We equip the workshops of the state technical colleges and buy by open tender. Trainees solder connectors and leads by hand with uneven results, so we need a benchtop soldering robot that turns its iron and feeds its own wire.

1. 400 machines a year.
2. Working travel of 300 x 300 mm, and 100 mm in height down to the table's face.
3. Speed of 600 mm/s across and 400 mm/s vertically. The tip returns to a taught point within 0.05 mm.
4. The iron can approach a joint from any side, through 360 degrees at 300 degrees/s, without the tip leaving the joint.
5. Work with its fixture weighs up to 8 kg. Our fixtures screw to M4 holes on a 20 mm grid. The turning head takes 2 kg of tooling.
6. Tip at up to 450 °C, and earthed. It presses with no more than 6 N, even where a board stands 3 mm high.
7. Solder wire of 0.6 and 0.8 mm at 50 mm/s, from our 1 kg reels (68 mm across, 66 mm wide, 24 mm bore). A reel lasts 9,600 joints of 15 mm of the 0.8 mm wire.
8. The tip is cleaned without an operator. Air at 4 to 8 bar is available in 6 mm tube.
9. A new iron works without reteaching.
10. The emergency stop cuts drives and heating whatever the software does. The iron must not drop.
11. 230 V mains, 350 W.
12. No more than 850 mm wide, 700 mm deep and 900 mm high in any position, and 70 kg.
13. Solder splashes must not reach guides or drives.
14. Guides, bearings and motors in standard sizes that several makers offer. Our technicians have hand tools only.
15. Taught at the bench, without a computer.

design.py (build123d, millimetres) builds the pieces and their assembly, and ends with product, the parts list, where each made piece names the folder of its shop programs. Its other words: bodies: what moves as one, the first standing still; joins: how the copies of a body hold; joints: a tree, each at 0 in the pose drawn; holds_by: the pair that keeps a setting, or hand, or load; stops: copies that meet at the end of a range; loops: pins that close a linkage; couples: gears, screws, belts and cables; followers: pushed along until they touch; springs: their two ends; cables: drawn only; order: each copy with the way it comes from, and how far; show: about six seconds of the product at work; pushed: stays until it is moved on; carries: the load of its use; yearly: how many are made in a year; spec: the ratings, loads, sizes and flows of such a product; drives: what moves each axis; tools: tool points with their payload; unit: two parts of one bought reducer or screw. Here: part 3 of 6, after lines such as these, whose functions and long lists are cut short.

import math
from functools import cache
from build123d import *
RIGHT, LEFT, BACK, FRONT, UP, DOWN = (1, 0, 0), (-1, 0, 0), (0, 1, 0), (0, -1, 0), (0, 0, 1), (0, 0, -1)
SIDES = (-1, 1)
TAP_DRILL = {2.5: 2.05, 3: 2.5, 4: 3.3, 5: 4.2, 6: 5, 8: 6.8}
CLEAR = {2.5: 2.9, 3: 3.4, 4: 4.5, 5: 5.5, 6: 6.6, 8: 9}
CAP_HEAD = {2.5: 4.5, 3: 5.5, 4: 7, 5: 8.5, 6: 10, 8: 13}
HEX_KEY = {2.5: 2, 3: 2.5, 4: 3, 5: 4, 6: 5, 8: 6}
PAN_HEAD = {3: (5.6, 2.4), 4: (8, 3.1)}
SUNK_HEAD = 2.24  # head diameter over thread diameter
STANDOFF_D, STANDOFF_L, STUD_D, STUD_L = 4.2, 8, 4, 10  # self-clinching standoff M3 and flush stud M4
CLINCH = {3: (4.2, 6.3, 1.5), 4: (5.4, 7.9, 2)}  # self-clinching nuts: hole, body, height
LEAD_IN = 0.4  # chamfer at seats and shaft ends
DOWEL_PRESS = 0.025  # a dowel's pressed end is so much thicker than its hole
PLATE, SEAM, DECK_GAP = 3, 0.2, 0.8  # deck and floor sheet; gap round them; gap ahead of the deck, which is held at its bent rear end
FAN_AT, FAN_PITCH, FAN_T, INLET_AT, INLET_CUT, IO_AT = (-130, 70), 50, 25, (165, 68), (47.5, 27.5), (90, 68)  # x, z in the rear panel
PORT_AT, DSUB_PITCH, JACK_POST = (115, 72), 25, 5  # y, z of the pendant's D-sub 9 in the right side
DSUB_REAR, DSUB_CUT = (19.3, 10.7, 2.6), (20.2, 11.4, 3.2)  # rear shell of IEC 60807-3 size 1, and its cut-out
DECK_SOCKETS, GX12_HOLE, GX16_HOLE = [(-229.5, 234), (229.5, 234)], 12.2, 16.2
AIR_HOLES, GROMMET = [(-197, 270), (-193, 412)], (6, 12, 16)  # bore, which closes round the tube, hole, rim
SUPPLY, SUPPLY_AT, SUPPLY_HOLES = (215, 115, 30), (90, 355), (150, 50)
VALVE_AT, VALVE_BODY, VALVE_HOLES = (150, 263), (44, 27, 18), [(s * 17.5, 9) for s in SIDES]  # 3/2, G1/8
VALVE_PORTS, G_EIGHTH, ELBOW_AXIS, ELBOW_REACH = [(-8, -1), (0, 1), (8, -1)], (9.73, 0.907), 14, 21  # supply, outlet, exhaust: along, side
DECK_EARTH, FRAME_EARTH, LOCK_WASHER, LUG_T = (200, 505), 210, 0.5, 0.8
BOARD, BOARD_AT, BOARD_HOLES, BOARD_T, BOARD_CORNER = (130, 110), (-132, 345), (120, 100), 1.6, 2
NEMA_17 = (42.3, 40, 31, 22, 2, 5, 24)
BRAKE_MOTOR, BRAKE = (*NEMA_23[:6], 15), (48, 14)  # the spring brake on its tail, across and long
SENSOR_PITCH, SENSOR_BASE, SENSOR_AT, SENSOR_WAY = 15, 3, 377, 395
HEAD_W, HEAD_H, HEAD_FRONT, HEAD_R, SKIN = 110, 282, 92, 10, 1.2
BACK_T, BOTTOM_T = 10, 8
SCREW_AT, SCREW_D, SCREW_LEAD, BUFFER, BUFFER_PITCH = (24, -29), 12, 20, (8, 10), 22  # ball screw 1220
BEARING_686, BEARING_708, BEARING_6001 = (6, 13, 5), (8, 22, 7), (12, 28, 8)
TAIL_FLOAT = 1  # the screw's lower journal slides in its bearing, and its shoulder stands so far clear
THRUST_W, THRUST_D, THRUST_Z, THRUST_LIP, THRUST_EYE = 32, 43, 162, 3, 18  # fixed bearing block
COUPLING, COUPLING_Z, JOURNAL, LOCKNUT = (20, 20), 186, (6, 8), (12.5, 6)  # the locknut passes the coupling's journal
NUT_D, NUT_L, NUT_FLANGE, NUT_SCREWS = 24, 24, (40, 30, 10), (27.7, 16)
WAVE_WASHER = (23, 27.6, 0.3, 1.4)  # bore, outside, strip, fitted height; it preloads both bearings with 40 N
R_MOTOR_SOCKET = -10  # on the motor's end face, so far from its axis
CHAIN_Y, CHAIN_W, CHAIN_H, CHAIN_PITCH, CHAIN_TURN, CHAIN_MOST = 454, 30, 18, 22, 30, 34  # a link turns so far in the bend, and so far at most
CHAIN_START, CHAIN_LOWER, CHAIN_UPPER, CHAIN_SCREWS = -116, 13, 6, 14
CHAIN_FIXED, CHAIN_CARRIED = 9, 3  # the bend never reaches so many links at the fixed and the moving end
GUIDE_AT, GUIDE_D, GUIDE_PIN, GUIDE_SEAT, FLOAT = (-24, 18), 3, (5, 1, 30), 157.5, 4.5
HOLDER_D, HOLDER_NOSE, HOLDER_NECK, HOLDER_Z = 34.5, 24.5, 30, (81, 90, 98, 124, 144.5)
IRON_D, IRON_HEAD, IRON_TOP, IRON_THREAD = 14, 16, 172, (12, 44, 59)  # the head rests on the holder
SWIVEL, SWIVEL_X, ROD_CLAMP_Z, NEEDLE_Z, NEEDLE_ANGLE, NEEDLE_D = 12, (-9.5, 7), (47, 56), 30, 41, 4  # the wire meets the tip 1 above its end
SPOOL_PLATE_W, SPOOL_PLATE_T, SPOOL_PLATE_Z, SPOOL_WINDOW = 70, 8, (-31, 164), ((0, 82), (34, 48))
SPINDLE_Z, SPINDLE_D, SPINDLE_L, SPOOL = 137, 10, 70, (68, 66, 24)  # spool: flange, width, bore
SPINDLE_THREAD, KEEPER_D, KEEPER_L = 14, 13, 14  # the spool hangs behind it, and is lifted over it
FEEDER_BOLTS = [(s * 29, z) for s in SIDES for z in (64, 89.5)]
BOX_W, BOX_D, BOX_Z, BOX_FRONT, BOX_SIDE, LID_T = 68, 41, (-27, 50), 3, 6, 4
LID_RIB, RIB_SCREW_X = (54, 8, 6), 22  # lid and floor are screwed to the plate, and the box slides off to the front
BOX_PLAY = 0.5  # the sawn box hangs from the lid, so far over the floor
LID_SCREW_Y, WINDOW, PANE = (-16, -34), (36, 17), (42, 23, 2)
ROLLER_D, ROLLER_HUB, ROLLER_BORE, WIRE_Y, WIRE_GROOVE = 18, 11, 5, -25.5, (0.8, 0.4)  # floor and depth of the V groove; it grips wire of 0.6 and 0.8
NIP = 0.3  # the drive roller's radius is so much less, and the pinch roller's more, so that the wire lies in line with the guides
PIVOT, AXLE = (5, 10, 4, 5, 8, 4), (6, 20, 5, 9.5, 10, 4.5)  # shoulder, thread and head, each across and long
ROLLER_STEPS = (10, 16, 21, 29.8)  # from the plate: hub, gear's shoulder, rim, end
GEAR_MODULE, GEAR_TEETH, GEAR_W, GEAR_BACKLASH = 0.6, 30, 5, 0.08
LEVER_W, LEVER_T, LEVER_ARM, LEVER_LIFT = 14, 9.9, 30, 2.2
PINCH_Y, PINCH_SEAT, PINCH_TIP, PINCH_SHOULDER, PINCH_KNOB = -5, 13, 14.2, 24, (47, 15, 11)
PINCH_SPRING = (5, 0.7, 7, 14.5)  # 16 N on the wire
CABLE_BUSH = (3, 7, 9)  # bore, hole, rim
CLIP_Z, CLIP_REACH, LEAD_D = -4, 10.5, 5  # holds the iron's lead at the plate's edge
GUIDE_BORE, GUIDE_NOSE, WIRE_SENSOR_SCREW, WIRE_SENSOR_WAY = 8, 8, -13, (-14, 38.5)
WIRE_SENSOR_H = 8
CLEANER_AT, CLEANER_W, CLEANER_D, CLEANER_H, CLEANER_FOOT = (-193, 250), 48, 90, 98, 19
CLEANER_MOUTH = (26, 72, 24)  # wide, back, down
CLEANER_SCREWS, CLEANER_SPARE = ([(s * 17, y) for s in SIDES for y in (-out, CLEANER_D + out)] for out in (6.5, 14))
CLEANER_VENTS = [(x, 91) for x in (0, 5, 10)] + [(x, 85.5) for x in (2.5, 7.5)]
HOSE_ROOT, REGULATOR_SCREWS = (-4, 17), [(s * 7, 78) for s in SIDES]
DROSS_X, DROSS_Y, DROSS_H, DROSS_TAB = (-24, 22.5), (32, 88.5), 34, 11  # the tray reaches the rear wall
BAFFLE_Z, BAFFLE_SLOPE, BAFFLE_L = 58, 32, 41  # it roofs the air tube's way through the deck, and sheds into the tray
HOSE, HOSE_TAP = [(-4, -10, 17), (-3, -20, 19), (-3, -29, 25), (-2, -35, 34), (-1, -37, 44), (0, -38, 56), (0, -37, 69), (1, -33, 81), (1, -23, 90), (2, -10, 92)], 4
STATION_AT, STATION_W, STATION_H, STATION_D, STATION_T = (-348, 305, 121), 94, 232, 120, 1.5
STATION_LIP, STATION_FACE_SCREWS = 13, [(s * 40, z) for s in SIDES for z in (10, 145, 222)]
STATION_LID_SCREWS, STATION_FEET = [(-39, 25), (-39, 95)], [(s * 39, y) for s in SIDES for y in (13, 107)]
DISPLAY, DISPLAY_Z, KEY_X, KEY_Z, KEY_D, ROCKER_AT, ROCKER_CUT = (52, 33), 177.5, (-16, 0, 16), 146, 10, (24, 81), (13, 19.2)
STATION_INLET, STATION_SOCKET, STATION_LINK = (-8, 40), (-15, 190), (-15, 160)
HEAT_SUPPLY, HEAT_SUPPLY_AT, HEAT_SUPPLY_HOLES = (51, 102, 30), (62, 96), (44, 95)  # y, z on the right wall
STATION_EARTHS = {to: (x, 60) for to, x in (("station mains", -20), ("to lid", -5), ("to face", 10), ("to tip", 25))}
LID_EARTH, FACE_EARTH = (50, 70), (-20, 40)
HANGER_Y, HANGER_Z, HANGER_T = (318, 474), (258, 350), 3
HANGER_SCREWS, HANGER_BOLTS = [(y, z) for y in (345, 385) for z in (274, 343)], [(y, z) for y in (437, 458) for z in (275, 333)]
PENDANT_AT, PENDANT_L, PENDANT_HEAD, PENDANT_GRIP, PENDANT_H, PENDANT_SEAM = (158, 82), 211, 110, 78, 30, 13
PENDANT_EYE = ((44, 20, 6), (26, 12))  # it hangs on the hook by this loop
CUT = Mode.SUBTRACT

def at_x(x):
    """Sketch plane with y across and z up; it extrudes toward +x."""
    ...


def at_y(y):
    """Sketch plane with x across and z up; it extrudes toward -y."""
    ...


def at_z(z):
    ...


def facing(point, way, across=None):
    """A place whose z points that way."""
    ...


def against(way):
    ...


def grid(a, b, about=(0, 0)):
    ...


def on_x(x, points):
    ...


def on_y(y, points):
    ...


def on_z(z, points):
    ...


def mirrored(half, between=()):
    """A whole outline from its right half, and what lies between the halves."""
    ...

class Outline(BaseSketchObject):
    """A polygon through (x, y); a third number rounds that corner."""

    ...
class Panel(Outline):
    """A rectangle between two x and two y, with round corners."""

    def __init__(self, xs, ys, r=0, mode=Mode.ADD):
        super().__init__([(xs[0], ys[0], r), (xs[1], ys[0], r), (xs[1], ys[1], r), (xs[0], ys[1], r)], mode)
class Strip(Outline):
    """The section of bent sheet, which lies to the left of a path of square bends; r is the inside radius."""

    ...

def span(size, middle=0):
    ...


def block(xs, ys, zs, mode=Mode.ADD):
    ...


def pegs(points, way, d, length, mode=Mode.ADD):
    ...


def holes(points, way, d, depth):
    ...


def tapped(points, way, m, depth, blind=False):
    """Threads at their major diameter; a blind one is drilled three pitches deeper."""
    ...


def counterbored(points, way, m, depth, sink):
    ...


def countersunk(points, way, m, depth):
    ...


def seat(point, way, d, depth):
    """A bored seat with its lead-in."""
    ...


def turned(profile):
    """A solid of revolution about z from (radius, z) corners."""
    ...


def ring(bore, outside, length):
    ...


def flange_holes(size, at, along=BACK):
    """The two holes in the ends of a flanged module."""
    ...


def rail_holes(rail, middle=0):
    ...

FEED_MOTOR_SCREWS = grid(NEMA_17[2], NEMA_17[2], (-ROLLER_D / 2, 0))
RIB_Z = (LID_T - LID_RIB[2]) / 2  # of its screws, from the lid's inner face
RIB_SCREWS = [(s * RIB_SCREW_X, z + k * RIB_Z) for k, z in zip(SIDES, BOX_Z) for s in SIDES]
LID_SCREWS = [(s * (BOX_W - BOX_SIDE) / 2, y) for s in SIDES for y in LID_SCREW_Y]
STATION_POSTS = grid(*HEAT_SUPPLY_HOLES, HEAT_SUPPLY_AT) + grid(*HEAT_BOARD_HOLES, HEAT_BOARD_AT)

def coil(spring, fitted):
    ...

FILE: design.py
def make_spool_plate():
    half, (low, top) = SPOOL_PLATE_W / 2, SPOOL_PLATE_Z
    with BuildPart() as plate:
        with BuildSketch(at_y(SPOOL_PLATE_T)):
            Panel((-half, half), (low, top - half))
            with Locations((0, top - half)):
                Circle(half)
            with Locations(SPOOL_WINDOW[0]):
                RectangleRounded(*SPOOL_WINDOW[1], 4.5, mode=CUT)
        extrude(amount=SPOOL_PLATE_T)
        holes([(-ROLLER_D / 2, 0, 0)], BACK, NEMA_17[3] + 0.1, SPOOL_PLATE_T)
        counterbored(on_y(0, FEED_MOTOR_SCREWS), BACK, 3, SPOOL_PLATE_T, 3.2)
        tapped(on_y(0, FEEDER_BOLTS + [(ROLLER_D / 2, LEVER_ARM)]), BACK, 4, SPOOL_PLATE_T)
        holes([(0, 0, SPINDLE_Z)], BACK, CLEAR[6], SPOOL_PLATE_T)
        holes(on_y(0, [WIRE_SENSOR_WAY]), BACK, CABLE_BUSH[1], SPOOL_PLATE_T)
        countersunk(on_y(SPOOL_PLATE_T, RIB_SCREWS), FRONT, 3, SPOOL_PLATE_T)
        tapped([(-half, SPOOL_PLATE_T / 2, CLIP_Z)], RIGHT, 3, 6, blind=True)
    return plate.part


def make_spindle():
    r = SPINDLE_D / 2
    with BuildPart() as spindle:
        add(turned([(0, 0), (r - LEAD_IN, 0), (r, LEAD_IN), (r, SPINDLE_L - LEAD_IN), (r - LEAD_IN, SPINDLE_L), (0, SPINDLE_L)]))
        tapped([(0, 0, 0)], UP, 6, SPINDLE_THREAD, blind=True)
        tapped([(0, 0, SPINDLE_L)], DOWN, 6, SPINDLE_THREAD, blind=True)
    return spindle.part


def make_spool_keeper():
    return ring(CLEAR[6], KEEPER_D, KEEPER_L)


def box_section():
    half = BOX_W / 2
    return mirrored([(half - BOX_SIDE, BOX_FRONT - BOX_D), (half - BOX_SIDE, 0), (half, 0), (half, 1 - BOX_D), (half - 1, -BOX_D)])


def make_feeder_box():
    with BuildPart() as box:
        with BuildSketch(at_z(BOX_Z[0] + BOX_PLAY)):
            Outline(box_section())
        extrude(amount=BOX_Z[1] - BOX_Z[0] - BOX_PLAY)
        with BuildSketch(at_y(BOX_FRONT - BOX_D)):
            RectangleRounded(*WINDOW, 3.5)
        extrude(amount=BOX_FRONT, mode=CUT)
        tapped(on_z(BOX_Z[1], LID_SCREWS), DOWN, 3, 7, blind=True)
        tapped([(BOX_W / 2, PINCH_Y, 0)], LEFT, 5, BOX_SIDE)
    return box.part

def box_end():
    """What the feeder's lid and floor share."""
    wide, deep, high = LID_RIB
    block(span(BOX_W), (-BOX_D, 0), (0, LID_T))
    block(span(wide), (-deep, 0), (-high, 0))
    seat((0, WIRE_Y, LID_T), DOWN, GUIDE_BORE, LID_T)
    tapped([(s * RIB_SCREW_X, 0, RIB_Z) for s in SIDES], FRONT, 3, 5, blind=True)


def make_feeder_lid():
    with BuildPart() as lid:
        box_end()
        countersunk([(WIRE_SENSOR_SCREW, WIRE_Y, LID_T)], DOWN, 3, LID_T)
        holes(on_z(LID_T, LID_SCREWS), DOWN, CLEAR[3], LID_T)
    return lid.part


def make_feeder_floor():
    with BuildPart() as floor:
        box_end()
    return floor.part


def make_window():
    with BuildPart() as pane:
        with BuildSketch(at_y(0)):
            RectangleRounded(*PANE[:2], 2)
        extrude(amount=PANE[2])
    return pane.part


GEAR_PRESS = 0.03
ROLLER_SET = 5.5  # the drive roller's set screw, from the plate


def make_drive_roller():  # its rim is knurled, and so is the gear's seat on both rollers
    (_, shoulder, rim, end), bore, hub, r = ROLLER_STEPS, ROLLER_BORE / 2, (ROLLER_HUB + GEAR_PRESS) / 2, ROLLER_D / 2 - NIP
    with BuildPart() as roller:
        add(turned([(bore, 1), (hub - LEAD_IN, 1), (hub, 1 + LEAD_IN), (hub, shoulder), (r - 2, shoulder), (r - 2, rim), (r, rim), (r, end - LEAD_IN), (r - LEAD_IN, end), (bore, end)]))
        tapped([(0, 0, ROLLER_SET)], BACK, 3, hub + 1)
    return roller.part


def make_pinch_roller():
    (start, shoulder, rim, end), bore, hub, r = ROLLER_STEPS, AXLE[0] / 2, (ROLLER_HUB + GEAR_PRESS) / 2, ROLLER_D / 2 + NIP
    (near, far), floor = span(WIRE_GROOVE[0], -WIRE_Y), r - WIRE_GROOVE[1]
    groove = [(r, near - WIRE_GROOVE[1]), (floor, near), (floor, far), (r, far + WIRE_GROOVE[1])]
    return turned([(bore, start), (hub - LEAD_IN, start), (hub, start + LEAD_IN), (hub, shoulder), (r - 2, shoulder), (r - 2, rim), (r, rim), *groove, (r, end - LEAD_IN), (r - LEAD_IN, end), (bore, end)])


def make_feed_gear():
    pitch = GEAR_MODULE * GEAR_TEETH / 2
    base, root, tip = pitch * math.cos(math.radians(20)), pitch - 1.25 * GEAR_MODULE, pitch + GEAR_MODULE
    involute = lambda r: math.tan(math.acos(base / r)) - math.acos(base / r)
    half = lambda r: (math.pi * GEAR_MODULE / 2 - GEAR_BACKLASH) / (2 * pitch) + involute(pitch) - involute(max(r, base))
    radii = [base + (tip - base) * k / 4 for k in range(5)]
    with BuildPart() as gear:
        with BuildSketch():
            with BuildLine():
                for k in range(GEAR_TEETH):
                    at = lambda r, s, k=k: (r * math.cos(2 * math.pi * k / GEAR_TEETH + s * half(r)), r * math.sin(2 * math.pi * k / GEAR_TEETH + s * half(r)))
                    for s in SIDES:
                        Line(at(root, s), at(base, s))
                        Spline(*[at(r, s) for r in radii])
                    RadiusArc(at(tip, -1), at(tip, 1), -tip)
                    RadiusArc(at(root, 1), at(root, -1, k + 1), -root)
            make_face()
            Circle(ROLLER_HUB / 2, mode=CUT)
        extrude(amount=GEAR_W)
    return gear.part


def make_lever():  # origin on the pinch roller
    with BuildPart() as lever:
        with BuildSketch(at_y(0)):
            Panel(span(LEVER_W), (-6, LEVER_ARM + 6), 3)
        extrude(amount=LEVER_T)
        holes([(0, 0, LEVER_ARM)], FRONT, PIVOT[0] + 0.05, LEVER_T)
        tapped([(0, 0, 0)], FRONT, AXLE[2], LEVER_T)
        holes([(PINCH_SEAT - ROLLER_D / 2, -LEVER_T / 2, 0)], RIGHT, PINCH_SPRING[0] + 0.5, LEVER_W)
    return lever.part


PINCH_FITTED = PINCH_SHOULDER - PINCH_SEAT


def make_pinch_spring():
    return coil(PINCH_SPRING, PINCH_FITTED)


def make_pinch_screw():  # M5, with a knurled head
    at, d, h = PINCH_KNOB
    return turned([(0, PINCH_TIP), (1.7, PINCH_TIP), (1.7, PINCH_SHOULDER), (2.5, PINCH_SHOULDER), (2.5, at - 2), (1.9, at - 2), (1.9, at), (d / 2, at), (d / 2, at + h - 0.6), (d / 2 - 0.6, at + h), (0, at + h)])


WIRE_BORE, TUBE_D, GUIDE_SHANK, GUIDE_GROOVE = 1.5, 4, 7.95, (7.6, 0.9)  # DIN 471, 8 mm
INLET_CLIP, OUTLET_CLIP = BOX_Z[1] - WIRE_SENSOR_H, -BOX_Z[0]  # the faces that their circlips bear on
INLET_BORE, INLET_MOUTH, INLET_CAP = (1.1, 12), 4, (15, 13)  # the fine bore steers the wire into the groove
FUNNEL, FUNNEL_ANGLE, DRILL_POINT = 3, 60, 118  # the outlet's mouth


def guide_shank(tip, clip, flange):
    """From the nose, past the circlip's groove, to the flange."""
    r, floor, edge = GUIDE_SHANK / 2, GUIDE_GROOVE[0] / 2, clip - GUIDE_GROOVE[1]
    return [(tip, GUIDE_NOSE), (3.5, GUIDE_NOSE + 8), (3.5, edge - 3), (r, edge - 2), (r, edge), (floor, edge), (floor, clip), (r, clip), (r, flange)]


def sunk(mouth, throat, angle):
    """Depth of a cone between two diameters."""
    return (mouth - throat) / 2 / math.tan(math.radians(angle / 2))


def make_inlet_guide():
    lid, (bore, length), (d, h) = BOX_Z[1] + LID_T, INLET_BORE, INLET_CAP
    return turned([(bore / 2, GUIDE_NOSE), *guide_shank(1.5, INLET_CLIP, lid), (d / 2, lid), (d / 2, lid + h), (INLET_MOUTH / 2, lid + h),
                   (INLET_MOUTH / 2, GUIDE_NOSE + length + sunk(INLET_MOUTH, bore, DRILL_POINT)), (bore / 2, GUIDE_NOSE + length)])


OUTLET_D, OUTLET_END, OUTLET_NECK, NIPPLE_SEAT, NIPPLE_THREAD = 9.5, 51, (7, 33, 41), GUIDE_NOSE + 13, 8
NIPPLE_END, TUBE_SEAT = OUTLET_END + 17, OUTLET_END + 9


def make_outlet_guide():  # the tube's nipple is screwed into its M4 thread
    r, lid, (neck, near, far), core = OUTLET_D / 2, LID_T - BOX_Z[0], OUTLET_NECK, TAP_DRILL[4] / 2
    funnel = [(WIRE_BORE / 2, GUIDE_NOSE + sunk(FUNNEL, WIRE_BORE, FUNNEL_ANGLE)), (FUNNEL / 2, GUIDE_NOSE)]
    with BuildPart() as guide:
        add(turned([*funnel, *guide_shank(FUNNEL / 2 + 0.9, OUTLET_CLIP, lid), (r, lid), (r, near), (neck / 2, near), (neck / 2, far), (r, far), (r, OUTLET_END),
                    (core, OUTLET_END), (core, NIPPLE_SEAT), (WIRE_BORE / 2, NIPPLE_SEAT - 0.3)]))
        tapped([(0, 0, OUTLET_END)], DOWN, 4, NIPPLE_THREAD + 1.5)
    return guide.part


# ================================================================ cleaner
def make_cleaner_body():
    wide, back, down = CLEANER_MOUTH
    with BuildPart() as body:
        with BuildSketch(at_x(-CLEANER_W / 2)):
            Strip([(-CLEANER_FOOT, 0), (SKIN, 0), (SKIN, CLEANER_H - SKIN), (CLEANER_D - SKIN, CLEANER_H - SKIN), (CLEANER_D - SKIN, 0), (CLEANER_D + CLEANER_FOOT, 0)], SKIN)
        extrude(amount=CLEANER_W)
        ends = body.edges().filter_by(Axis.Z).group_by(Axis.Y)
        fillet(ends[0] + ends[-1], 3)
        with BuildSketch(at_z(CLEANER_H - down)):
            Outline([(-wide / 2, -1), (wide / 2, -1), (wide / 2, back, 9), (-wide / 2, back, 9)])
        extrude(amount=down, mode=CUT)
        holes(on_z(0, CLEANER_SCREWS + CLEANER_SPARE), UP, CLEAR[4], SKIN)
        holes(on_y(CLEANER_D, CLEANER_VENTS), FRONT, 2, SKIN)
        holes(on_y(0, [HOSE_ROOT]), BACK, 10.2, SKIN)
        holes(on_y(CLEANER_D, REGULATOR_SCREWS), FRONT, CLEAR[3], SKIN)
    return body.part


def cleaner_side(drawer):
    with BuildPart() as side:
        with BuildSketch(Plane.YZ):
            Outline([(SKIN, 2 * SKIN), (2 * SKIN, 2 * SKIN), (2 * SKIN, 0), (CLEANER_D - 2 * SKIN, 0), (CLEANER_D - 2 * SKIN, 2 * SKIN), (CLEANER_D - SKIN, 2 * SKIN), (CLEANER_D - SKIN, CLEANER_H - SKIN, SKIN), (SKIN, CLEANER_H - SKIN, SKIN)])
            if drawer:
                Panel((DROSS_Y[0] - 1, CLEANER_D), (0, DROSS_H + 1), mode=CUT)
        extrude(amount=SKIN)
    return side.part


def make_cleaner_right_side():
    return cleaner_side(False)


def make_cleaner_left_side():
    return cleaner_side(True)


def make_baffle():
    with BuildPart() as baffle:
        block(span(CLEANER_W - 2 * SKIN), (0, BAFFLE_L), (0, SKIN))
    return baffle.part


def make_dross_tray():
    (left, right), (front, rear) = DROSS_X, DROSS_Y
    with BuildPart() as tray:
        with BuildSketch(at_x(left)):
            Strip([(front, DROSS_H), (front, 0), (rear, 0), (rear, DROSS_H)], SKIN)
        extrude(amount=right - left)
        with BuildSketch(at_y(rear)):  # the tab is its grip, and lets it in one way only
            Outline([(left - DROSS_TAB, DROSS_H / 3, 4), (left, DROSS_H / 3), (left, DROSS_H), (left - DROSS_TAB, DROSS_H, 4)])
        extrude(amount=SKIN)
    return tray.part


def make_tray_end():
    front, rear = DROSS_Y[0] + SKIN, DROSS_Y[1] - SKIN
    with BuildPart() as end:
        with BuildSketch(Plane.YZ):
            Outline([(front, SKIN, SKIN), (rear, SKIN, SKIN), (rear, DROSS_H), (front, DROSS_H)])
        extrude(amount=SKIN)
    return end.part


# ================================================================ temperature controller
STATION_RELIEF = 2 * STATION_T + 0.5
# Clinch nuts: their places on the inner face, and the way their bodies stand
SHELL_NUTS = [(on_z(STATION_T, STATION_FEET[2:]), UP), (on_y(2 * STATION_T, STATION_FACE_SCREWS[3:]), BACK), ([(STATION_W / 2 - STATION_T, y - STATION_AT[1], z - STATION_AT[2]) for y, z in HANGER_SCREWS], LEFT)]
LID_NUTS = [(on_z(STATION_H - 2 * STATION_T, STATION_LID_SCREWS), DOWN), (on_z(2 * STATION_T, STATION_FEET[:2]), UP), (on_y(2 * STATION_T, STATION_FACE_SCREWS[:3]), BACK)]


def station_vents(x):
    for k in range(7):
        block((x, x + STATION_T), (78, 108), (14 + 4 * k, 16 + 4 * k), CUT)


def make_station_shell():
    half, t, wall = STATION_W / 2, STATION_T, STATION_W / 2 - STATION_T
    with BuildPart() as shell:
        with BuildSketch(at_y(STATION_D - STATION_RELIEF)):
            Strip([(-half, 0), (half, 0), (half, STATION_H), (-half, STATION_H)], t)
        extrude(amount=STATION_D - 2 * STATION_RELIEF - t)
        with BuildSketch(at_z(STATION_RELIEF)):
            Strip([(half - STATION_LIP, t), (half, t), (half, STATION_D), (t - half + 0.3, STATION_D)], t)
        extrude(amount=STATION_H - 2 * STATION_RELIEF)
        for z in (0, STATION_H - t):  # top and bottom reach to the face plate
            block((-half, half - STATION_LIP - 1), (t, STATION_RELIEF + t), (z, z + t))
        station_vents(wall)
        with BuildSketch(at_y(STATION_D)):
            with Locations((0, STATION_H - 18)), GridLocations(1, 4, 1, 5):  # warm air leaves here
                SlotOverall(60, 2)
            with Locations(STATION_INLET):
                RectangleRounded(*INLET_CUT, 1)
        extrude(amount=t, mode=CUT)
        holes(on_y(STATION_D, [STATION_SOCKET]), FRONT, GX16_HOLE, t)
        holes(on_y(STATION_D, [STATION_LINK]), FRONT, GX12_HOLE, t)
        holes(on_x(wall, STATION_POSTS), RIGHT, STANDOFF_D, t)
        holes(on_z(STATION_H, STATION_LID_SCREWS), DOWN, CLEAR[3], t)
        holes(on_z(0, STATION_FEET[:2]), UP, CLEAR[3], t)
        holes(on_z(0, STATION_EARTHS.values()), UP, STUD_D, t)
        for points, way in SHELL_NUTS:
            holes(points, against(way), CLINCH[3][0], t)
    return shell.part


def make_station_lid():
    half, t = STATION_W / 2, STATION_T
    with BuildPart() as lid:
        with BuildSketch(at_y(STATION_D - STATION_RELIEF)):
            Strip([(STATION_LIP + 2 - half, STATION_H - t), (-half, STATION_H - t), (-half, t), (STATION_LIP + 2 - half, t)], t)
        extrude(amount=STATION_D - 2 * STATION_RELIEF - t)
        with BuildSketch(at_z(STATION_RELIEF + t)):
            Strip([(-half, STATION_D), (-half, t), (STATION_LIP - half, t)], t)
        extrude(amount=STATION_H - 2 * (STATION_RELIEF + t))
        station_vents(-half)
        holes(on_x(-half, [LID_EARTH]), RIGHT, STUD_D, t)
        for points, way in LID_NUTS:
            holes(points, against(way), CLINCH[3][0], t)
    return lid.part


def make_station_face():
    with BuildPart() as face:
        with BuildSketch(at_y(STATION_T)):
            Panel(span(STATION_W), (0, STATION_H), 2)
            with Locations((0, DISPLAY_Z)):
                Rectangle(*DISPLAY, mode=CUT)
            with Locations(ROCKER_AT):
                Rectangle(*ROCKER_CUT, mode=CUT)
        extrude(amount=STATION_T)
        holes([(x, 0, KEY_Z) for x in KEY_X], BACK, KEY_D - 1.8, STATION_T)
        holes(on_y(0, STATION_FACE_SCREWS), BACK, CLEAR[3], STATION_T)
        holes(on_y(0, [FACE_EARTH]), BACK, STUD_D, STATION_T)
    return face.part


def make_station_hanger():
    with BuildPart() as hanger:
        with BuildSketch(Plane.YZ):
            Panel(HANGER_Y, HANGER_Z, 4)
        extrude(amount=HANGER_T)
        holes(on_x(0, HANGER_SCREWS), RIGHT, CLEAR[3], HANGER_T)
        holes(on_x(0, HANGER_BOLTS), RIGHT, CLEAR[4], HANGER_T)
    return hanger.part


# ================================================================ bought: fasteners
def shank(m, length, start=0):
    return [(0, -length), (0.38 * m, -length), (m / 2, 0.12 * m - length), (m / 2, start)]


@cache
def screw(kind, m, length):
    """Cap ISO 4762, pan ISO 7045, countersunk ISO 10642, set ISO 4026."""
    if kind == "Cap":
        r, top = CAP_HEAD[m] / 2, m
        head = [(r, 0), (r, 0.9 * m), (r - 0.1 * m, m), (0, m)]
    elif kind == "Pan":
        r, top = PAN_HEAD[m][0] / 2, PAN_HEAD[m][1]
        head = [(r, 0), (r, top, 0.55 * top), (0, top)]
    else:
        top, head = 0, [(SUNK_HEAD * m / 2, 0), (0, 0)] if kind == "Countersunk" else [(0, 0)]
    with BuildPart() as piece:
        add(turned(shank(m, length, (1 - SUNK_HEAD) * m / 2 if kind == "Countersunk" else 0) + head))
        with BuildSketch(at_z(top)):
            if kind == "Pan":
                Rectangle(m, 0.22 * m)
                Rectangle(0.22 * m, m)
            else:
                RegularPolygon(HEX_KEY[m] / 2 if kind == "Cap" else m / 4, 6, major_radius=False)
        extrude(amount=-0.5 * m, mode=CUT)
    return piece.part


@cache
def nut(bore, flats, h):
    with BuildPart() as piece:
        with BuildSketch():
            RegularPolygon(flats / 2, 6, major_radius=False)
            Circle(bore / 2, mode=CUT)
        extrude(amount=h)
    return piece.part


@cache
def dowel(d, length):
    """A dowel for H7 holes: the end at z = 0 has a lead and is pressed in, the other end slips."""
    r, tight, lead, band = d / 2, (d + DOWEL_PRESS) / 2, 0.2 * d, 0.4 * length
    return turned([(0, 0), (r - lead * math.tan(math.radians(15)), 0), (tight, lead), (tight, band - 0.5), (r, band), (r, length, 0.08 * d), (0, length)])


def clinch_nut(m):
    hole, body, h = CLINCH[m]
    return turned([(m / 2, -0.9), (hole / 2, -0.9), (hole / 2, 0), (body / 2, 0), (body / 2, h), (m / 2, h)])


@cache
def make_stud():
    return turned([(r, -z) for r, z in shank(STUD_D, STUD_L)] + [(0, 0)])


def shoulder_screw(d, length, m, reach, head, h):
    """ISO 7379; the shoulder's end is at z = 0."""
    with BuildPart() as piece:
        add(turned(shank(m, reach) + [(d / 2 - 0.02, 0), (d / 2 - 0.02, length), (head / 2, length), (head / 2, length + h), (0, length + h)]))
        with BuildSketch(at_z(length + h)):
            RegularPolygon(d / 4, 6, major_radius=False)
        extrude(amount=-2.5, mode=CUT)
    return piece.part


def make_guide_pin():
    r, (d, h, length) = GUIDE_D / 2, GUIDE_PIN
    return turned([(0, -length), (r - 0.3, -length), (r, 0.3 - length), (r, 0), (d / 2, 0), (d / 2, h), (0, h)])


def make_thumb_screw():
    return turned(shank(3, 8) + [(3, 0), (3, 2), (4.5, 2), (4.5, 5), (0, 5)])


def circlip(groove, outside):
    """It lies under z = 0, and is drawn a little closer than the groove that it grips."""
    with BuildPart() as clip:
        pegs([(0, 0, 0)], DOWN, outside, groove[1] - 0.1)
        holes([(0, 0, 0)], DOWN, groove[0] - 0.2, groove[1])
        block((0, outside), span(2), (-groove[1], 0), CUT)
    return clip.part


def make_jack_post():
    with BuildPart() as post:
        with BuildSketch():
            RegularPolygon(2.5, 6, major_radius=False)
        extrude(amount=JACK_POST)
        pegs([(0, 0, 0)], DOWN, 3, 6)
        holes([(0, 0, JACK_POST)], DOWN, 2.8, 4)  # 4-40, for the plug's thumb screw
    return post.part


def lead_clip(d):  # origin on its screw, against the face that holds it
    r = d / 2 + 1
    with BuildPart() as clip:
        pegs([(-r, CLIP_REACH, -4)], UP, 2 * r, 8)
        block((-2, 0), (-4, CLIP_REACH), span(8))
        holes([(-r, CLIP_REACH, -4)], UP, d, 8)
        holes([(0, 0, 0)], LEFT, CLEAR[3], 2)
    return clip.part


def oval_grommet(size, t):
    """Its wall lies under z = 0; beneath, its lip stands out at the two ends."""
    with BuildPart() as grommet:
        for z, h, more in ((0, 1.5, (4, 4)), (-t, t, (0, 0)), (-t - 1.5, 1.5, (4, 0))):
            with BuildSketch(at_z(z)):
                RectangleRounded(size[0] + more[0], size[1] + more[1], 8)
                RectangleRounded(size[0] - 1.6, size[1] - 1.6, 7.2, mode=CUT)
            extrude(amount=h)
    return grommet.part


def rubber_foot(d, h, m, stud):
    return turned([(0, -h), (0.42 * d, -h, 0.1 * h), (d / 2, 0), (m / 2, 0), (m / 2, stud), (0, stud)])


def make_grommet():
    bore, hole, rim = (d / 2 for d in GROMMET)
    return turned([(bore, -PLATE - 2), (rim, -PLATE - 2), (rim, -PLATE), (hole, -PLATE), (hole, 0), (rim, 0), (rim, 2), (bore, 2)])


def make_earth_lug():
    with BuildPart() as lug:
        pegs([(0, 0, 0)], UP, 8, LUG_T)
        block(span(4), (0, 9), (0, LUG_T))
        pegs([(0, 8, 2.5)], BACK, 5, 10)
        holes([(0, 0, 0)], UP, 4.3, LUG_T)
    return lug.part


def make_warning_sign():
    with BuildPart() as sign:
        with BuildSketch(at_y(0)):
            Outline([(-25, 0, 3), (25, 0, 3), (0, 43, 3)])
        extrude(amount=0.2)
    return sign.part


# ================================================================ bought: guides and drives
def bearing_split(size):
    return size[0] + 0.32 * (size[1] - size[0])


def inner_ring(size):
    bore, r, w, (near, far) = size[0] / 2, bearing_split(size) / 2, size[2], span(size[2] / 2, size[2] / 2)
    return turned([(bore, 0), (r, 0), (r, near), (r - 0.5, near), (r - 0.5, far), (r, far), (r, w), (bore, w)])


def outer_ring(size):
    inside, race, r, w, (near, far) = bearing_split(size) / 2 + 0.1, size[1] / 2 - 0.16 * (size[1] - size[0]), size[1] / 2, size[2], span(size[2] / 2 - 0.06, size[2] / 2)
    return turned([(inside, 0.3), (race, 0.3), (race, 0), (r, 0), (r, w), (race, w), (race, w - 0.3), (inside, w - 0.3), (inside, far), (inside - 0.5, far), (inside - 0.5, near), (inside, near)])


def make_wave_washer():
    bore, outside, strip, height = WAVE_WASHER
    with BuildPart() as washer:
        add(ring(bore, outside, height))
        for turn, z in ((0, strip), (60, 0)):
            with BuildSketch(at_z(z)), PolarLocations(outside / 2, 3, turn):
                Rectangle(outside / 2, 11)
            extrude(amount=height - strip, mode=CUT)
    return washer.part


def rail_section(rail, play=0):
    w, h = rail[1] / 2 + play, rail[2]
    return mirrored([(w, -play), (w, 0.45 * h), (w - 0.9, 0.58 * h), (w - 0.9, 0.68 * h), (w, 0.8 * h), (w, h + play)])


def rail(size):
    with BuildPart() as bar:
        with BuildSketch(Plane.YZ):
            Outline(rail_section(size))
        extrude(amount=size[0] / 2, both=True)
        with Locations(*[(x, 0, size[2]) for x in rail_holes(size)]):
            CounterBoreHole(1.75, 3, size[5])
    return bar.part


def rail_block(size):
    top, gap, wide, length, steel, along, across, deep = size[6:]
    with BuildPart() as piece:
        block(span(steel), span(wide), (gap, top))
        block(span(length), span(wide - 0.8), (gap, top - 0.5))
        with BuildSketch(Plane.YZ):
            Outline(rail_section(size, 0.1))
        extrude(amount=length, both=True, mode=CUT)
        tapped(on_z(top, grid(along, across)), DOWN, 3, deep)
    return piece.part


def stepper(size, end_socket=False):
    """Flange on z = 0, shaft toward +z; the socket is toward +x, or on the end face."""
    side, length, pitch, pilot, boss, shaft, _ = size
    with BuildPart() as case:
        block(span(side), span(side), (-length, 0))
        chamfer(case.edges().filter_by(Axis.Z), 4)
        pegs([(0, 0, 0)], UP, pilot, boss)
        holes([(0, 0, boss)], DOWN, shaft + 0.2, boss + 4)
        if size is BRAKE_MOTOR:
            pegs([(0, 0, -length)], DOWN, *BRAKE)
        if size is not NEMA_17:
            holes(on_z(0, grid(pitch, pitch)), DOWN, 5.1, 5)
            for x, y in grid(side, side):
                block(span(18.8, x), span(18.8, y), (-length, -5), CUT)
        else:
            tapped(on_z(0, grid(pitch, pitch)), DOWN, 3, 4.5)
        if end_socket:
            block(span(14), span(8, R_MOTOR_SOCKET), (-length - 3, -length))
        else:
            block((side / 2, side / 2 + 3), span(14), (3 - length, 11 - length))
    return case.part


def stepper_shaft(size):
    d, length = size[5:]
    with BuildPart() as shaft:
        add(turned([(0, -3.8), (d / 2, -3.8), (d / 2, length - LEAD_IN), (d / 2 - LEAD_IN, length), (0, length)]))
        block(span(d), (d / 2 - 0.5, d), (max(length - 15, 3), length), CUT)
    return shaft.part


def pulley(teeth, pitch, land, depth, face, flange, bore, hub=None, phase=0):
    """The teeth are centred on z = 0; two set screws, along y and x, sit in the hub or among the teeth."""
    r = teeth * pitch / (2 * math.pi) - land
    with BuildPart() as piece:
        with BuildSketch(at_z(-face / 2)):
            Circle(r)
            with PolarLocations(r, teeth, start_angle=180 / teeth + phase):
                SlotOverall(2 * depth, 0.64 * pitch, mode=CUT)
        extrude(amount=face)
        pegs([(0, 0, face / 2), (0, 0, -face / 2 - 1)], UP, flange, 1)
        if hub:
            pegs([(0, 0, face / 2 + 1)], UP, hub, 7)
        holes([(0, 0, -face)], UP, bore, 4 * face)
        for way in (BACK, RIGHT):
            tapped([(0, 0, face / 2 + 4.5 if hub else 0)], way, 3, flange)
    return piece.part


def toothed_belt(teeth, pitch, distance, width, land, back, tooth):
    """Round wheels of these teeth at the origin and at x = distance."""
    r1, r2 = (n * pitch / (2 * math.pi) for n in teeth)
    a = math.asin((r1 - r2) / distance)
    run, wrap = distance * math.cos(a), r2 * (math.pi - 2 * a)
    loop = 2 * run + wrap + r1 * (math.pi + 2 * a)

    def along(s, h):
        if s < run:
            return (r1 + h) * math.sin(a) + s * math.cos(a), (r1 + h) * math.cos(a) - s * math.sin(a)
        if s < run + wrap:
            t = math.pi / 2 - a - (s - run) / r2
            return distance + (r2 + h) * math.cos(t), (r2 + h) * math.sin(t)
        if s < 2 * run + wrap:
            s -= run + wrap
            return distance + (r2 + h) * math.sin(a) - s * math.cos(a), -(r2 + h) * math.cos(a) - s * math.sin(a)
        t = a - math.pi / 2 - (s - 2 * run - wrap) / r1
        return (r1 + h) * math.cos(t), (r1 + h) * math.sin(t)

    count, (depth, root, tip) = round(loop / pitch), tooth
    inside = [along((k + 0.5) * loop / count + u, h) for k in range(count) for u, h in ((-root / 2, -land), (-tip / 2, -land - depth), (tip / 2, -land - depth), (root / 2, -land))]
    with BuildPart() as belt:
        with BuildLine(at_z(-width / 2)) as outside:
            Line(along(0, back), along(run, back))
            ThreePointArc(along(run, back), along(run + wrap / 2, back), along(run + wrap, back))
            Line(along(run + wrap, back), along(2 * run + wrap, back))
            ThreePointArc(along(2 * run + wrap, back), (-r1 - back, 0), along(0, back))
        extrude(Face(outside.wire(), [Wire.make_polygon(on_z(-width / 2, inside))]), amount=width, dir=UP)
    return belt.part


def make_ball_screw():
    low, top, r, journal, end = BOTTOM_T - BEARING_686[2], THRUST_Z + THRUST_LIP, SCREW_D / 2, JOURNAL[0] / 2, COUPLING_Z + JOURNAL[1]
    shoulder = BOTTOM_T + TAIL_FLOAT
    return turned([(0, low), (2.6, low), (3, low + LEAD_IN), (3, shoulder), (4, shoulder), (4, BOTTOM_T + 2), (r, BOTTOM_T + 2), (r, top), (4, top), (4, COUPLING_Z - LEAD_IN), (4 - LEAD_IN, COUPLING_Z),
                   (journal, COUPLING_Z), (journal, end - LEAD_IN), (journal - LEAD_IN, end), (0, end)])


def make_ball_nut():
    d, flats, t = NUT_FLANGE
    with BuildPart() as piece:
        with BuildSketch():
            Circle(d / 2)
            Rectangle(d, flats, mode=Mode.INTERSECT)
        extrude(amount=-t)
        pegs([(0, 0, 0)], UP, NUT_D, NUT_L)
        holes([(0, 0, -t)], UP, SCREW_D + 0.1, t + NUT_L)
        holes(on_z(0, grid(*NUT_SCREWS)), DOWN, CLEAR[4], t)
    return piece.part


def make_coupling():
    d, length = COUPLING
    with BuildPart() as piece:
        add(ring(JOURNAL[0], d, length))
        holes([(0, 0, length)], DOWN, BRAKE_MOTOR[5], length - JOURNAL[1])
        for z, side in ((7.6, 1), (9.2, -1), (10.8, 1), (12.4, -1)):  # the flexing cuts
            block(span(d), (side * 2, side * d), (z - 0.3, z + 0.3), CUT)
        for z in (4, length - 4):  # heads of its clamp screws
            holes([(6.5, -d / 2, z)], BACK, 4.8, 6)
    return piece.part


def make_buffer():
    with BuildPart() as piece:
        pegs([(0, 0, 0)], UP, *BUFFER)
        tapped([(0, 0, 0)], UP, 3, 5)
    return piece.part


def make_home_sensor():
    with BuildPart() as piece:
        block(span(SENSOR_PITCH + 7), span(12), (0, SENSOR_BASE))
        block(span(6), span(12), (0, 12))
        block(span(6), span(5), (5.5, 12), CUT)
        holes([(s * SENSOR_PITCH / 2, 0, 0) for s in SIDES], UP, 3.2, SENSOR_BASE)
    return piece.part


def make_cable_bush():
    bore, hole, rim = (d / 2 for d in CABLE_BUSH)
    ribs = [p for z in (2, 5) for p in ((hole, z), (hole + 0.25, z), (hole, z + 1.5))]
    return turned([(bore, -1), (rim, -1), (rim, 0), (hole, 0), *ribs, (hole, SPOOL_PLATE_T), (bore, SPOOL_PLATE_T)])


def make_wire_sensor():
    with BuildPart() as piece:
        block((WIRE_SENSOR_SCREW - 5, 7), span(14), (-WIRE_SENSOR_H, 0))
        holes([(0, 0, 0)], DOWN, GUIDE_BORE + 0.4, WIRE_SENSOR_H)
        tapped([(WIRE_SENSOR_SCREW, 0, 0)], DOWN, 3, 6)
    return piece.part


@cache
def make_chain_link():
    """Its eyes are at the origin, and its pins one pitch along x."""
    half, high = CHAIN_W / 2, CHAIN_H - 0.4
    with BuildPart() as link:
        for s in SIDES:
            out, inner, outer = (0, s, 0), half - 3, half - 1.5
            block((0, CHAIN_PITCH - 5), (s * outer, s * half), span(high))
            block((5, CHAIN_PITCH), (s * inner, s * outer), span(high))
            holes([(0, s * inner, 0), (CHAIN_PITCH, s * (outer - 0.1), 0)], out, CHAIN_H + 0.2, 1.6)
            pegs([(0, s * (outer + 0.1), 0), (CHAIN_PITCH, s * inner, 0)], out, high, 1.4)
            pegs([(CHAIN_PITCH, s * inner, 0)], out, 5, 2.6)
            holes([(0, s * outer, 0)], out, 5.2, 1.5)
            block(span(8, CHAIN_PITCH / 2), span(CHAIN_W - 4), (s * (CHAIN_H / 2 - 2), s * high / 2))
    return link.part


def chain_pins(turns):
    """x, z and the heading at each pin of a chain whose links turn so far, each against the one before."""
    x, z, angle, pins = 0, 0, 0, []
    for turn in [*turns, 0]:
        angle += turn
        pins.append((x, z, angle))
        x, z = x + CHAIN_PITCH * math.cos(math.radians(angle)), z + CHAIN_PITCH * math.sin(math.radians(angle))
    return pins


def straight_chain(links, end):
    """Links that stay in line, with the bracket at the first pin (end -1) or the last (end 1)."""
    pin, link = links * CHAIN_PITCH * (end > 0), make_chain_link()
    with BuildPart() as chain:
        with Locations(*[(k * CHAIN_PITCH, 0, 0) for k in range(links)]):
            add(link)
        for s in SIDES:
            pegs([(k * CHAIN_PITCH, s * (CHAIN_W / 2 - 3), 0) for k in range(1, links)], (0, s, 0), 5.4, 2.6)
        block((pin - 3 * end, pin + end * (CHAIN_H / 2 + 8)), span(CHAIN_W - 1), (end * CHAIN_H / 2, end * (CHAIN_H / 2 - 2)))
        holes([(pin + end * (CHAIN_H / 2 + 4), s * CHAIN_SCREWS / 2, end * CHAIN_H / 2) for s in SIDES], (0, 0, -end), CLEAR[3], 2)
    return chain.part


def make_chain_run():
    return straight_chain(CHAIN_FIXED, -1)


def make_chain_end():
    return straight_chain(CHAIN_CARRIED, 1)


# ================================================================ bought: iron, wire and air
def make_iron_handle():  # its shank is ground to the holder's H7 bore
    r, head, rest, (m, low, high) = IRON_D / 2 - 0.01, IRON_HEAD / 2, HOLDER_Z[4], IRON_THREAD
    return turned([(3.1, low), (m / 2, low), (m / 2, high), (6.5, high), (6.5, 78), (r, 79), (r, rest), (head, rest), (head, IRON_TOP - 1.5), (head - 1.5, IRON_TOP), (0, IRON_TOP), (0, 60), (3.1, 60)])


def make_iron_sleeve():  # it holds the tip, and is unscrewed before the iron is drawn out upward
    m, low, high = IRON_THREAD
    return turned([(3.1, 9.5), (4, 11), (4.2, 14), (5, 16), (5, low - 1), (8, low - 1), (8.5, low), (8.5, high - 1), (8, high), (m / 2, high), (m / 2, low), (3.9, low), (3.9, 18), (3.1, 18)])


def make_iron_tip():
    return turned([(0, 0), (0.6, 0), (3, 9), (3, 18), (3.8, 18), (3.8, 42), (2, 42), (2, 16), (0, 16)])


def make_iron_heater():
    return turned([(0, 16), (2, 16), (2, 42), (3.1, 42), (3.1, 60), (0, 60)])


NEEDLE_SOCKET = 31  # from the clamp to the end of the nut that grips the tube


def make_needle():
    return turned([(0.6, -29), (1, -29), (1, -17), (NEEDLE_D / 2, -14), (NEEDLE_D / 2, 15), (3.2, 16), (3.2, NEEDLE_SOCKET), (TUBE_D / 2, NEEDLE_SOCKET), (TUBE_D / 2, 20), (0.6, 20)])


def make_tube_nipple():
    bore, thread = WIRE_BORE / 2, OUTLET_END - NIPPLE_THREAD
    return turned([(1.3, NIPPLE_SEAT), (1.6, NIPPLE_SEAT), (1.6, thread), (2, thread), (2, OUTLET_END), (2.5, OUTLET_END), (2.5, NIPPLE_END), (TUBE_D / 2, NIPPLE_END), (TUBE_D / 2, TUBE_SEAT),
                   (bore, TUBE_SEAT), (bore, NIPPLE_SEAT + 2)])

def make_bobbin():
    r, w, bore = SPOOL[0] / 2, SPOOL[1], SPOOL[2] / 2
    return turned([(bore, 0), (r, 0), (r, 3), (bore + 2.5, 3), (bore + 2.5, w - 3), (r, w - 3), (r, w), (r - 3, w), (r - 3, w - 1), (bore + 2.5, w - 1), (bore + 2.5, w), (bore, w)])


def make_solder():
    return turned([(SPOOL[2] / 2 + 2.5, 3), (SPOOL[0] / 2 - 4, 3), (SPOOL[0] / 2 - 4, SPOOL[1] - 3), (SPOOL[2] / 2 + 2.5, SPOOL[1] - 3)])


def make_hose():
    with BuildPart() as hose:
        pegs([(HOSE_ROOT[0], 8, HOSE_ROOT[1])], FRONT, 10, 8)
        pegs([(HOSE_ROOT[0], 0, HOSE_ROOT[1])], FRONT, 14, 8)
        for here, ahead in zip(HOSE, HOSE[1:] + [NOZZLE_END]):
            way = Vector(ahead) - Vector(here)
            with Locations(Plane(here, z_dir=way)):
                Sphere(8)
                if ahead is not NOZZLE_END:
                    Cone(7, 4.5, way.length, align=(Align.CENTER, Align.CENTER, Align.MIN))
        with Locations(Plane(HOSE[-1], z_dir=Vector(NOZZLE_END) - Vector(HOSE[-1])).offset(6)):
            Cylinder(8, 4, align=(Align.CENTER, Align.CENTER, Align.MIN), mode=CUT)
        bore = [(HOSE_ROOT[0], 8, HOSE_ROOT[1]), (HOSE_ROOT[0], -4, HOSE_ROOT[1]), *HOSE, NOZZLE_END]
        for here, ahead in zip(bore, bore[1:]):
            way = Vector(ahead) - Vector(here)
            with Locations(Plane(here, z_dir=way).offset(-1)):
                Cylinder(2, way.length + 2, align=(Align.CENTER, Align.CENTER, Align.MIN), mode=CUT)
        x, y, z = HOSE[HOSE_TAP]
        block((x + 7, x + 12), span(8, y), span(8, z), CUT)
    return hose.part


NOZZLE_END = (2, 20, 89)  # it aims at the tip, 14 down in the mouth


def make_nozzle():
    return turned([(1, 6), (6, 6), (6, 10), (2, 30), (1, 30)])


def make_hose_tap():
    with BuildPart() as tap:
        pegs([(0, 0, 0)], RIGHT, 6, 2.5)
        block((2.5, 5), span(4), (-4, 9))
    return tap.part


HOSE_ELBOW_AXIS, HOSE_ELBOW_REACH = AIR_HOLES[0][1] - CLEANER_AT[1] - SKIN, 14


def air_elbow(height, reach, male):
    """The hexagon seats on z = 0, and the tube goes in from +x."""
    with BuildPart() as elbow:
        with BuildSketch():
            RegularPolygon(6.5, 6, major_radius=False)
        extrude(amount=5)
        pegs([(0, 0, 0)], UP, 12.8, height + 6.4)
        pegs([(0, 0, height)], RIGHT, 11.8, reach)
        if male:
            pegs([(0, 0, 0)], DOWN, G_EIGHTH[0], 6)
        else:
            holes([(0, 0, 0)], UP, 10, 8)
        holes([(0, 0, -6)], UP, 4.2, height + 8)
        holes([(0, 0, height)], RIGHT, 4.2, reach)
        holes([(reach, 0, height)], LEFT, 6, reach - 4)
    return elbow.part


def make_air_valve():  # it lies on its side; the coil is at +x, with its plug upward
    length, tall, w = VALVE_BODY
    with BuildPart() as valve:
        block(span(length), span(tall), (0, w))
        block((-length / 2 - 5, length / 2 + 38), span(tall - 1), (0.3, w - 0.3))
        block((length / 2 + 13, length / 2 + 38), span(w - 2), (w / 2, w + 22))
        pegs([(length / 2 + 38, 0, w + 12)], RIGHT, 13, 8)
        holes(on_z(0, VALVE_HOLES), UP, 3.3, w)
        for x, s in VALVE_PORTS:
            tapped([(x, s * tall / 2, w / 2)], (0, -s, 0), G_EIGHTH[0], 8)
    return valve.part


def make_regulator():
    with BuildPart() as piece:
        block(span(40), (0, 40), (58, 92))
        with Locations((0, 22, 0)):
            add(turned([(0, 8), (4, 8), (4, 16), (15, 16, 8), (15, 58), (0, 58)]))
            add(turned([(0, 92), (10, 92), (10, 97), (13, 99), (13, 118, 9), (0, 118)]))
        pegs([(s * 10, 40, 72) for s in SIDES], BACK, 12, 12)  # push-in ports for 6 mm tube
        tapped(on_y(0, REGULATOR_SCREWS), BACK, 3, 7)
    return piece.part


# ================================================================ bought: electrics
TERMINAL_PITCH, STOP_TERMINALS = 5.08, grid(26, 10)  # the stop button's first contact, then its second


def module(size, terminals=10):
    """A case on a flange with two holes, and a row of terminals on top."""
    w, length, h = size
    with BuildPart() as piece:
        block(span(w), span(length), (0, 3))
        block(span(w), span(length - 18), (0, h - 6))
        block(span(terminals), span(length - 24), (0, h))
        ways = int((length - 26) / (2 * TERMINAL_PITCH))
        holes([(0, k * TERMINAL_PITCH, h) for k in range(-ways, ways + 1)], DOWN, 3, 2)
        holes(on_z(0, flange_holes(size, (0, 0))), UP, CLEAR[4], 3)
    return piece.part


def make_supply():
    w, d, h = SUPPLY
    with BuildPart() as piece:
        block(span(w), span(d), (0, h))
        block((-w / 2, 16 - w / 2), span(d - 4), (16, h), CUT)
        holes([(8 - w / 2, 9.5 * k, 16) for k in range(-4, 5)], DOWN, 6, 2)
        holes([(50, 0, h)], DOWN, 56, 2)
        tapped(on_z(0, grid(*SUPPLY_HOLES)), UP, 4, 5)
    return piece.part


def make_heat_supply():
    w, length, h = HEAT_SUPPLY
    with BuildPart() as piece:
        block(span(w), span(length), (0, BOARD_T))
        block(span(30), span(28), (0, h - 4))
        pegs([(-9, 32, 0), (9, 32, 0), (0, -32, 0)], UP, 16, h - 6)
        for s in SIDES:
            block(span(3, s * 21), span(70), (0, h))
            block(span(20), span(6, s * 46), (0, 11))
        holes(on_z(0, grid(*HEAT_SUPPLY_HOLES)), UP, 3.2, BOARD_T)
    return piece.part


def make_fan():
    with BuildPart() as fan:
        with BuildSketch():
            RectangleRounded(60, 60, 4)
            Circle(28.5, mode=CUT)
            Circle(13)
            with PolarLocations(20.5, 7):
                Rectangle(18, 5, rotation=20)
        extrude(amount=FAN_T)
        holes(on_z(0, grid(FAN_PITCH, FAN_PITCH)), UP, 4.3, FAN_T)
    return fan.part


def snap_in(cut, bezel, depth, t):
    """A body that passes its cut-out, with a bezel in front and two barbs behind the sheet."""
    block(span(bezel[0]), span(bezel[1]), (0, 2))
    block(span(cut[0] - 0.8), span(cut[1] - 0.8), (-depth, 0))
    block(span(6), span(cut[1] + 0.8), (-t - 2, -t))


def mains_inlet(t):
    with BuildPart() as inlet:
        snap_in(INLET_CUT, (51.5, 31), 24, t)
        block((-21, -3), span(23), (-14, 2), CUT)
        for x, y in ((-10, -7), (-14, 0), (-10, 7)):
            block(span(4, x), span(2, y), (-14, -2))
        block((9, 20), span(18), (2, 5))
    return inlet.part


def make_rocker():
    with BuildPart() as rocker:
        snap_in(ROCKER_CUT, (15, 21), 18, STATION_T)
        with BuildSketch(at_x(-5.5)):
            Outline([(-8, 2), (8, 2), (8, 6), (0, 3.5), (-8, 3)])
        extrude(amount=11)
    return rocker.part


def make_key():
    return turned([(0, -16), (4, -16), (4, 0), (KEY_D / 2, 0), (KEY_D / 2, 3, 1.5), (0, 3)])


def make_display():
    with BuildPart() as display:
        block(span(DISPLAY[0] + 10), span(DISPLAY[1] + 8), (-STATION_T - 6, -STATION_T))
        block(span(DISPLAY[0] - 0.4), span(DISPLAY[1] - 0.4), (-STATION_T, 0))
    return display.part


def make_button():
    with BuildPart() as button:
        add(turned([(0, -30), (8.5, -30), (8.5, -16), (9.5, -16), (9.5, 0), (11, 0), (11, 0.8), (9, 2), (7.6, 2), (7.6, 0.5), (7.2, 0.5), (7.2, 2.3), (0, 2.3)]))
        for x in (-4.75, 0, 4.75):
            block(span(0.5, x), span(2.8), (-37, -30))
    return button.part


def make_stop_body():
    return turned([(0, -16), (11, -16), (11, 0), (14.7, 0), (14.7, 8), (8, 8), (8, 14), (0, 14)])


def make_stop_head():
    return turned([(0, 14), (15, 14), (20, 18), (20, 26, 2.5), (9.5, 29), (9.5, 28.4), (9, 28.4), (9, 29), (0, 29)])


def make_stop_contacts():
    with BuildPart() as contacts:
        block(span(38), span(20), (-47, -16))
        holes(on_z(-47, STOP_TERMINALS), UP, 5.5, 2)
    return contacts.part


def round_socket(d):
    """GX series: flange on the panel's front, a thread on each side."""
    return turned([(0, -9), (d / 2, -9), (d / 2, 0), (d / 2 + 1.5, 0), (d / 2 + 1.5, 2), (d / 2, 2), (d / 2, 9), (d / 2 - 1.2, 9), (d / 2 - 1.2, 3), (0, 3)])


@cache
def round_plug(d):
    """GX series: a knurled coupling ring, the shell, and a cable clamp with two screws."""
    r = d / 2
    with BuildPart() as plug:
        add(turned([(0, 3.2), (r - 1.3, 3.2), (r - 1.3, 9), (r, 9), (r, 4.5), (r + 1.5, 4.5), (r + 1.5, 13), (r - 0.5, 13), (r - 0.5, 27, 2), (r - 2.5, 29), (r - 2.5, 35), (0, 35)]))
        with BuildSketch(at_z(6)), PolarLocations(r + 1.5, 24):
            Rectangle(0.6, 0.6, rotation=45)
        extrude(amount=5.5, mode=CUT)
        block(span(d + 2), span(3.5), (30, 35))
        pegs([(s * (r - 0.8), -1.75, 32.5) for s in SIDES], FRONT, 3.4, 1.4)
    return plug.part


def dsub_shell(play=0):
    return mirrored([(7.2 + play, -4 - play, 2.5), (8.4 + play, 4 + play, 2.5)])


def make_dsub_socket():
    with BuildPart() as socket:
        block(span(31), span(12.5), (0, 1))
        with BuildSketch():
            Outline(dsub_shell())
        extrude(amount=6)
        with BuildSketch():
            RectangleRounded(*DSUB_REAR)
        extrude(amount=-8)
        holes([(s * DSUB_PITCH / 2, 0, 0) for s in SIDES], UP, 3.2, 1)
    return socket.part


ANGLED_EXIT = (0, -27, 11)  # where the cable leaves the right-angle plug


def make_dsub_plug(angled=False):
    """Its face is on z = 0; it grips a socket's shell 3 deep, and seats on the jack posts."""
    with BuildPart() as plug:
        with BuildSketch():
            RectangleRounded(33, 15, 3)
        extrude(amount=12)
        with BuildSketch(at_z(12)):
            RectangleRounded(19, 15, 3)
        extrude(amount=6 if angled else 20)
        with Locations(facing((0, -7, ANGLED_EXIT[2]), FRONT) if angled else Pos(0, 0, 32)):
            Cone(6.5, 4, -ANGLED_EXIT[1] - 7 if angled else 14, align=(Align.CENTER, Align.CENTER, Align.MIN))
        thumbs, length = [(s * (DSUB_PITCH / 2 + 0.3), 0) for s in SIDES], 10 if angled else 32
        pegs(on_z(12, thumbs), UP, 4.6, length)
        pegs(on_z(12 + length / 2, thumbs), UP, 6.2, length / 2)
        holes(on_z(12 + length, thumbs), DOWN, 3.4, 1.5)
        with BuildSketch():
            Outline(dsub_shell(-0.02))
        extrude(amount=3, mode=CUT)
        holes([(s * DSUB_PITCH / 2, 0, 0) for s in SIDES], UP, 6.2, 2.5)
    return plug.part


def pendant_plan(inset):
    grip, head = PENDANT_GRIP / 2 - inset, PENDANT_HEAD / 2 - inset
    return mirrored([(grip, inset, 14 - inset), (grip, 82, 40), (head, 112, 30), (head, PENDANT_L - inset, 24 - inset)])


def pendant_shell(sections):
    with BuildPart() as shell:
        for z, inset in sections:
            with BuildSketch(at_z(z)):
                Outline(pendant_plan(inset))
        loft(ruled=True)
    return shell.part


PENDANT_PORT_Z, PENDANT_SCREEN = 17, ((0, 150), (62, 46))


def make_pendant_back():
    (wide, reach, t), opening = PENDANT_EYE
    with BuildPart() as back:
        add(pendant_shell([(0, 6), (2, 3), (6, 0.8), (PENDANT_SEAM, 0)]))
        with BuildSketch():
            Panel(span(wide), (PENDANT_L - reach, PENDANT_L + reach), 8)
            with Locations((0, PENDANT_L + 2 + opening[1] / 2)):
                RectangleRounded(*opening, 3, mode=CUT)
        extrude(amount=t)
    return back.part


def make_pendant_front():
    with BuildPart() as front:
        add(pendant_shell([(PENDANT_SEAM, 0), (PENDANT_H - 7, 0.8), (PENDANT_H - 2, 3.5), (PENDANT_H, 8)]))
        block(span(PENDANT_SCREEN[1][0]), span(PENDANT_SCREEN[1][1], PENDANT_SCREEN[0][1]), (PENDANT_H - 2, PENDANT_H), CUT)
        with BuildSketch(at_y(3)):
            with Locations((0, PENDANT_PORT_Z + 0.1)):
                Outline(dsub_shell())
        extrude(amount=6)
    return front.part


def make_pendant_screen():
    with BuildPart() as screen:
        block(span(PENDANT_SCREEN[1][0]), span(PENDANT_SCREEN[1][1]), (-2, -0.5))
    return screen.part


def pendant_key(wide=12.5):
    with BuildPart() as key:
        with BuildSketch():
            RectangleRounded(wide, 8.5, 1.5)
        extrude(amount=1.2)
    return key.part


KEYPAD = {(column, row): (14.5 * (column - 1.5), 30 + 10.8 * row) for column in range(4) for row in range(8) if row < 7 or column in (0, 3)}
WIDE_KEY, WIDE_KEY_AT = 20, (0, KEYPAD[0, 7][1])
KEY_COLOURS = {"white": [k for k in KEYPAD if k[0] < 3 and k[1] < 4 or k[1] == 7], "blue": [k for k in KEYPAD if k[0] == 3 and k[1] not in (4, 7)], "orange": [(1, 5)], "red": [(3, 4)]}
KEY_COLOURS["grey"] = [k for k in KEYPAD if not any(k in keys for keys in KEY_COLOURS.values())]


# ================================================================ screws
def way_in(place, way):
    """A direction of that frame, in the product's."""
    return [round(v, 5) for v in (place * Pos(way)).position - place.position]


def point_in(place, point):
    return [round(v, 3) for v in (place * Pos(point)).position]


MOVED, HANDS = {"Y": "table", "X": "head"}, {-1: "Left", 1: "Right"}
HEAT_WALL = STATION_W / 2 - STANDOFF_L
MOTOR_FLANGE = 5  # of a NEMA 23
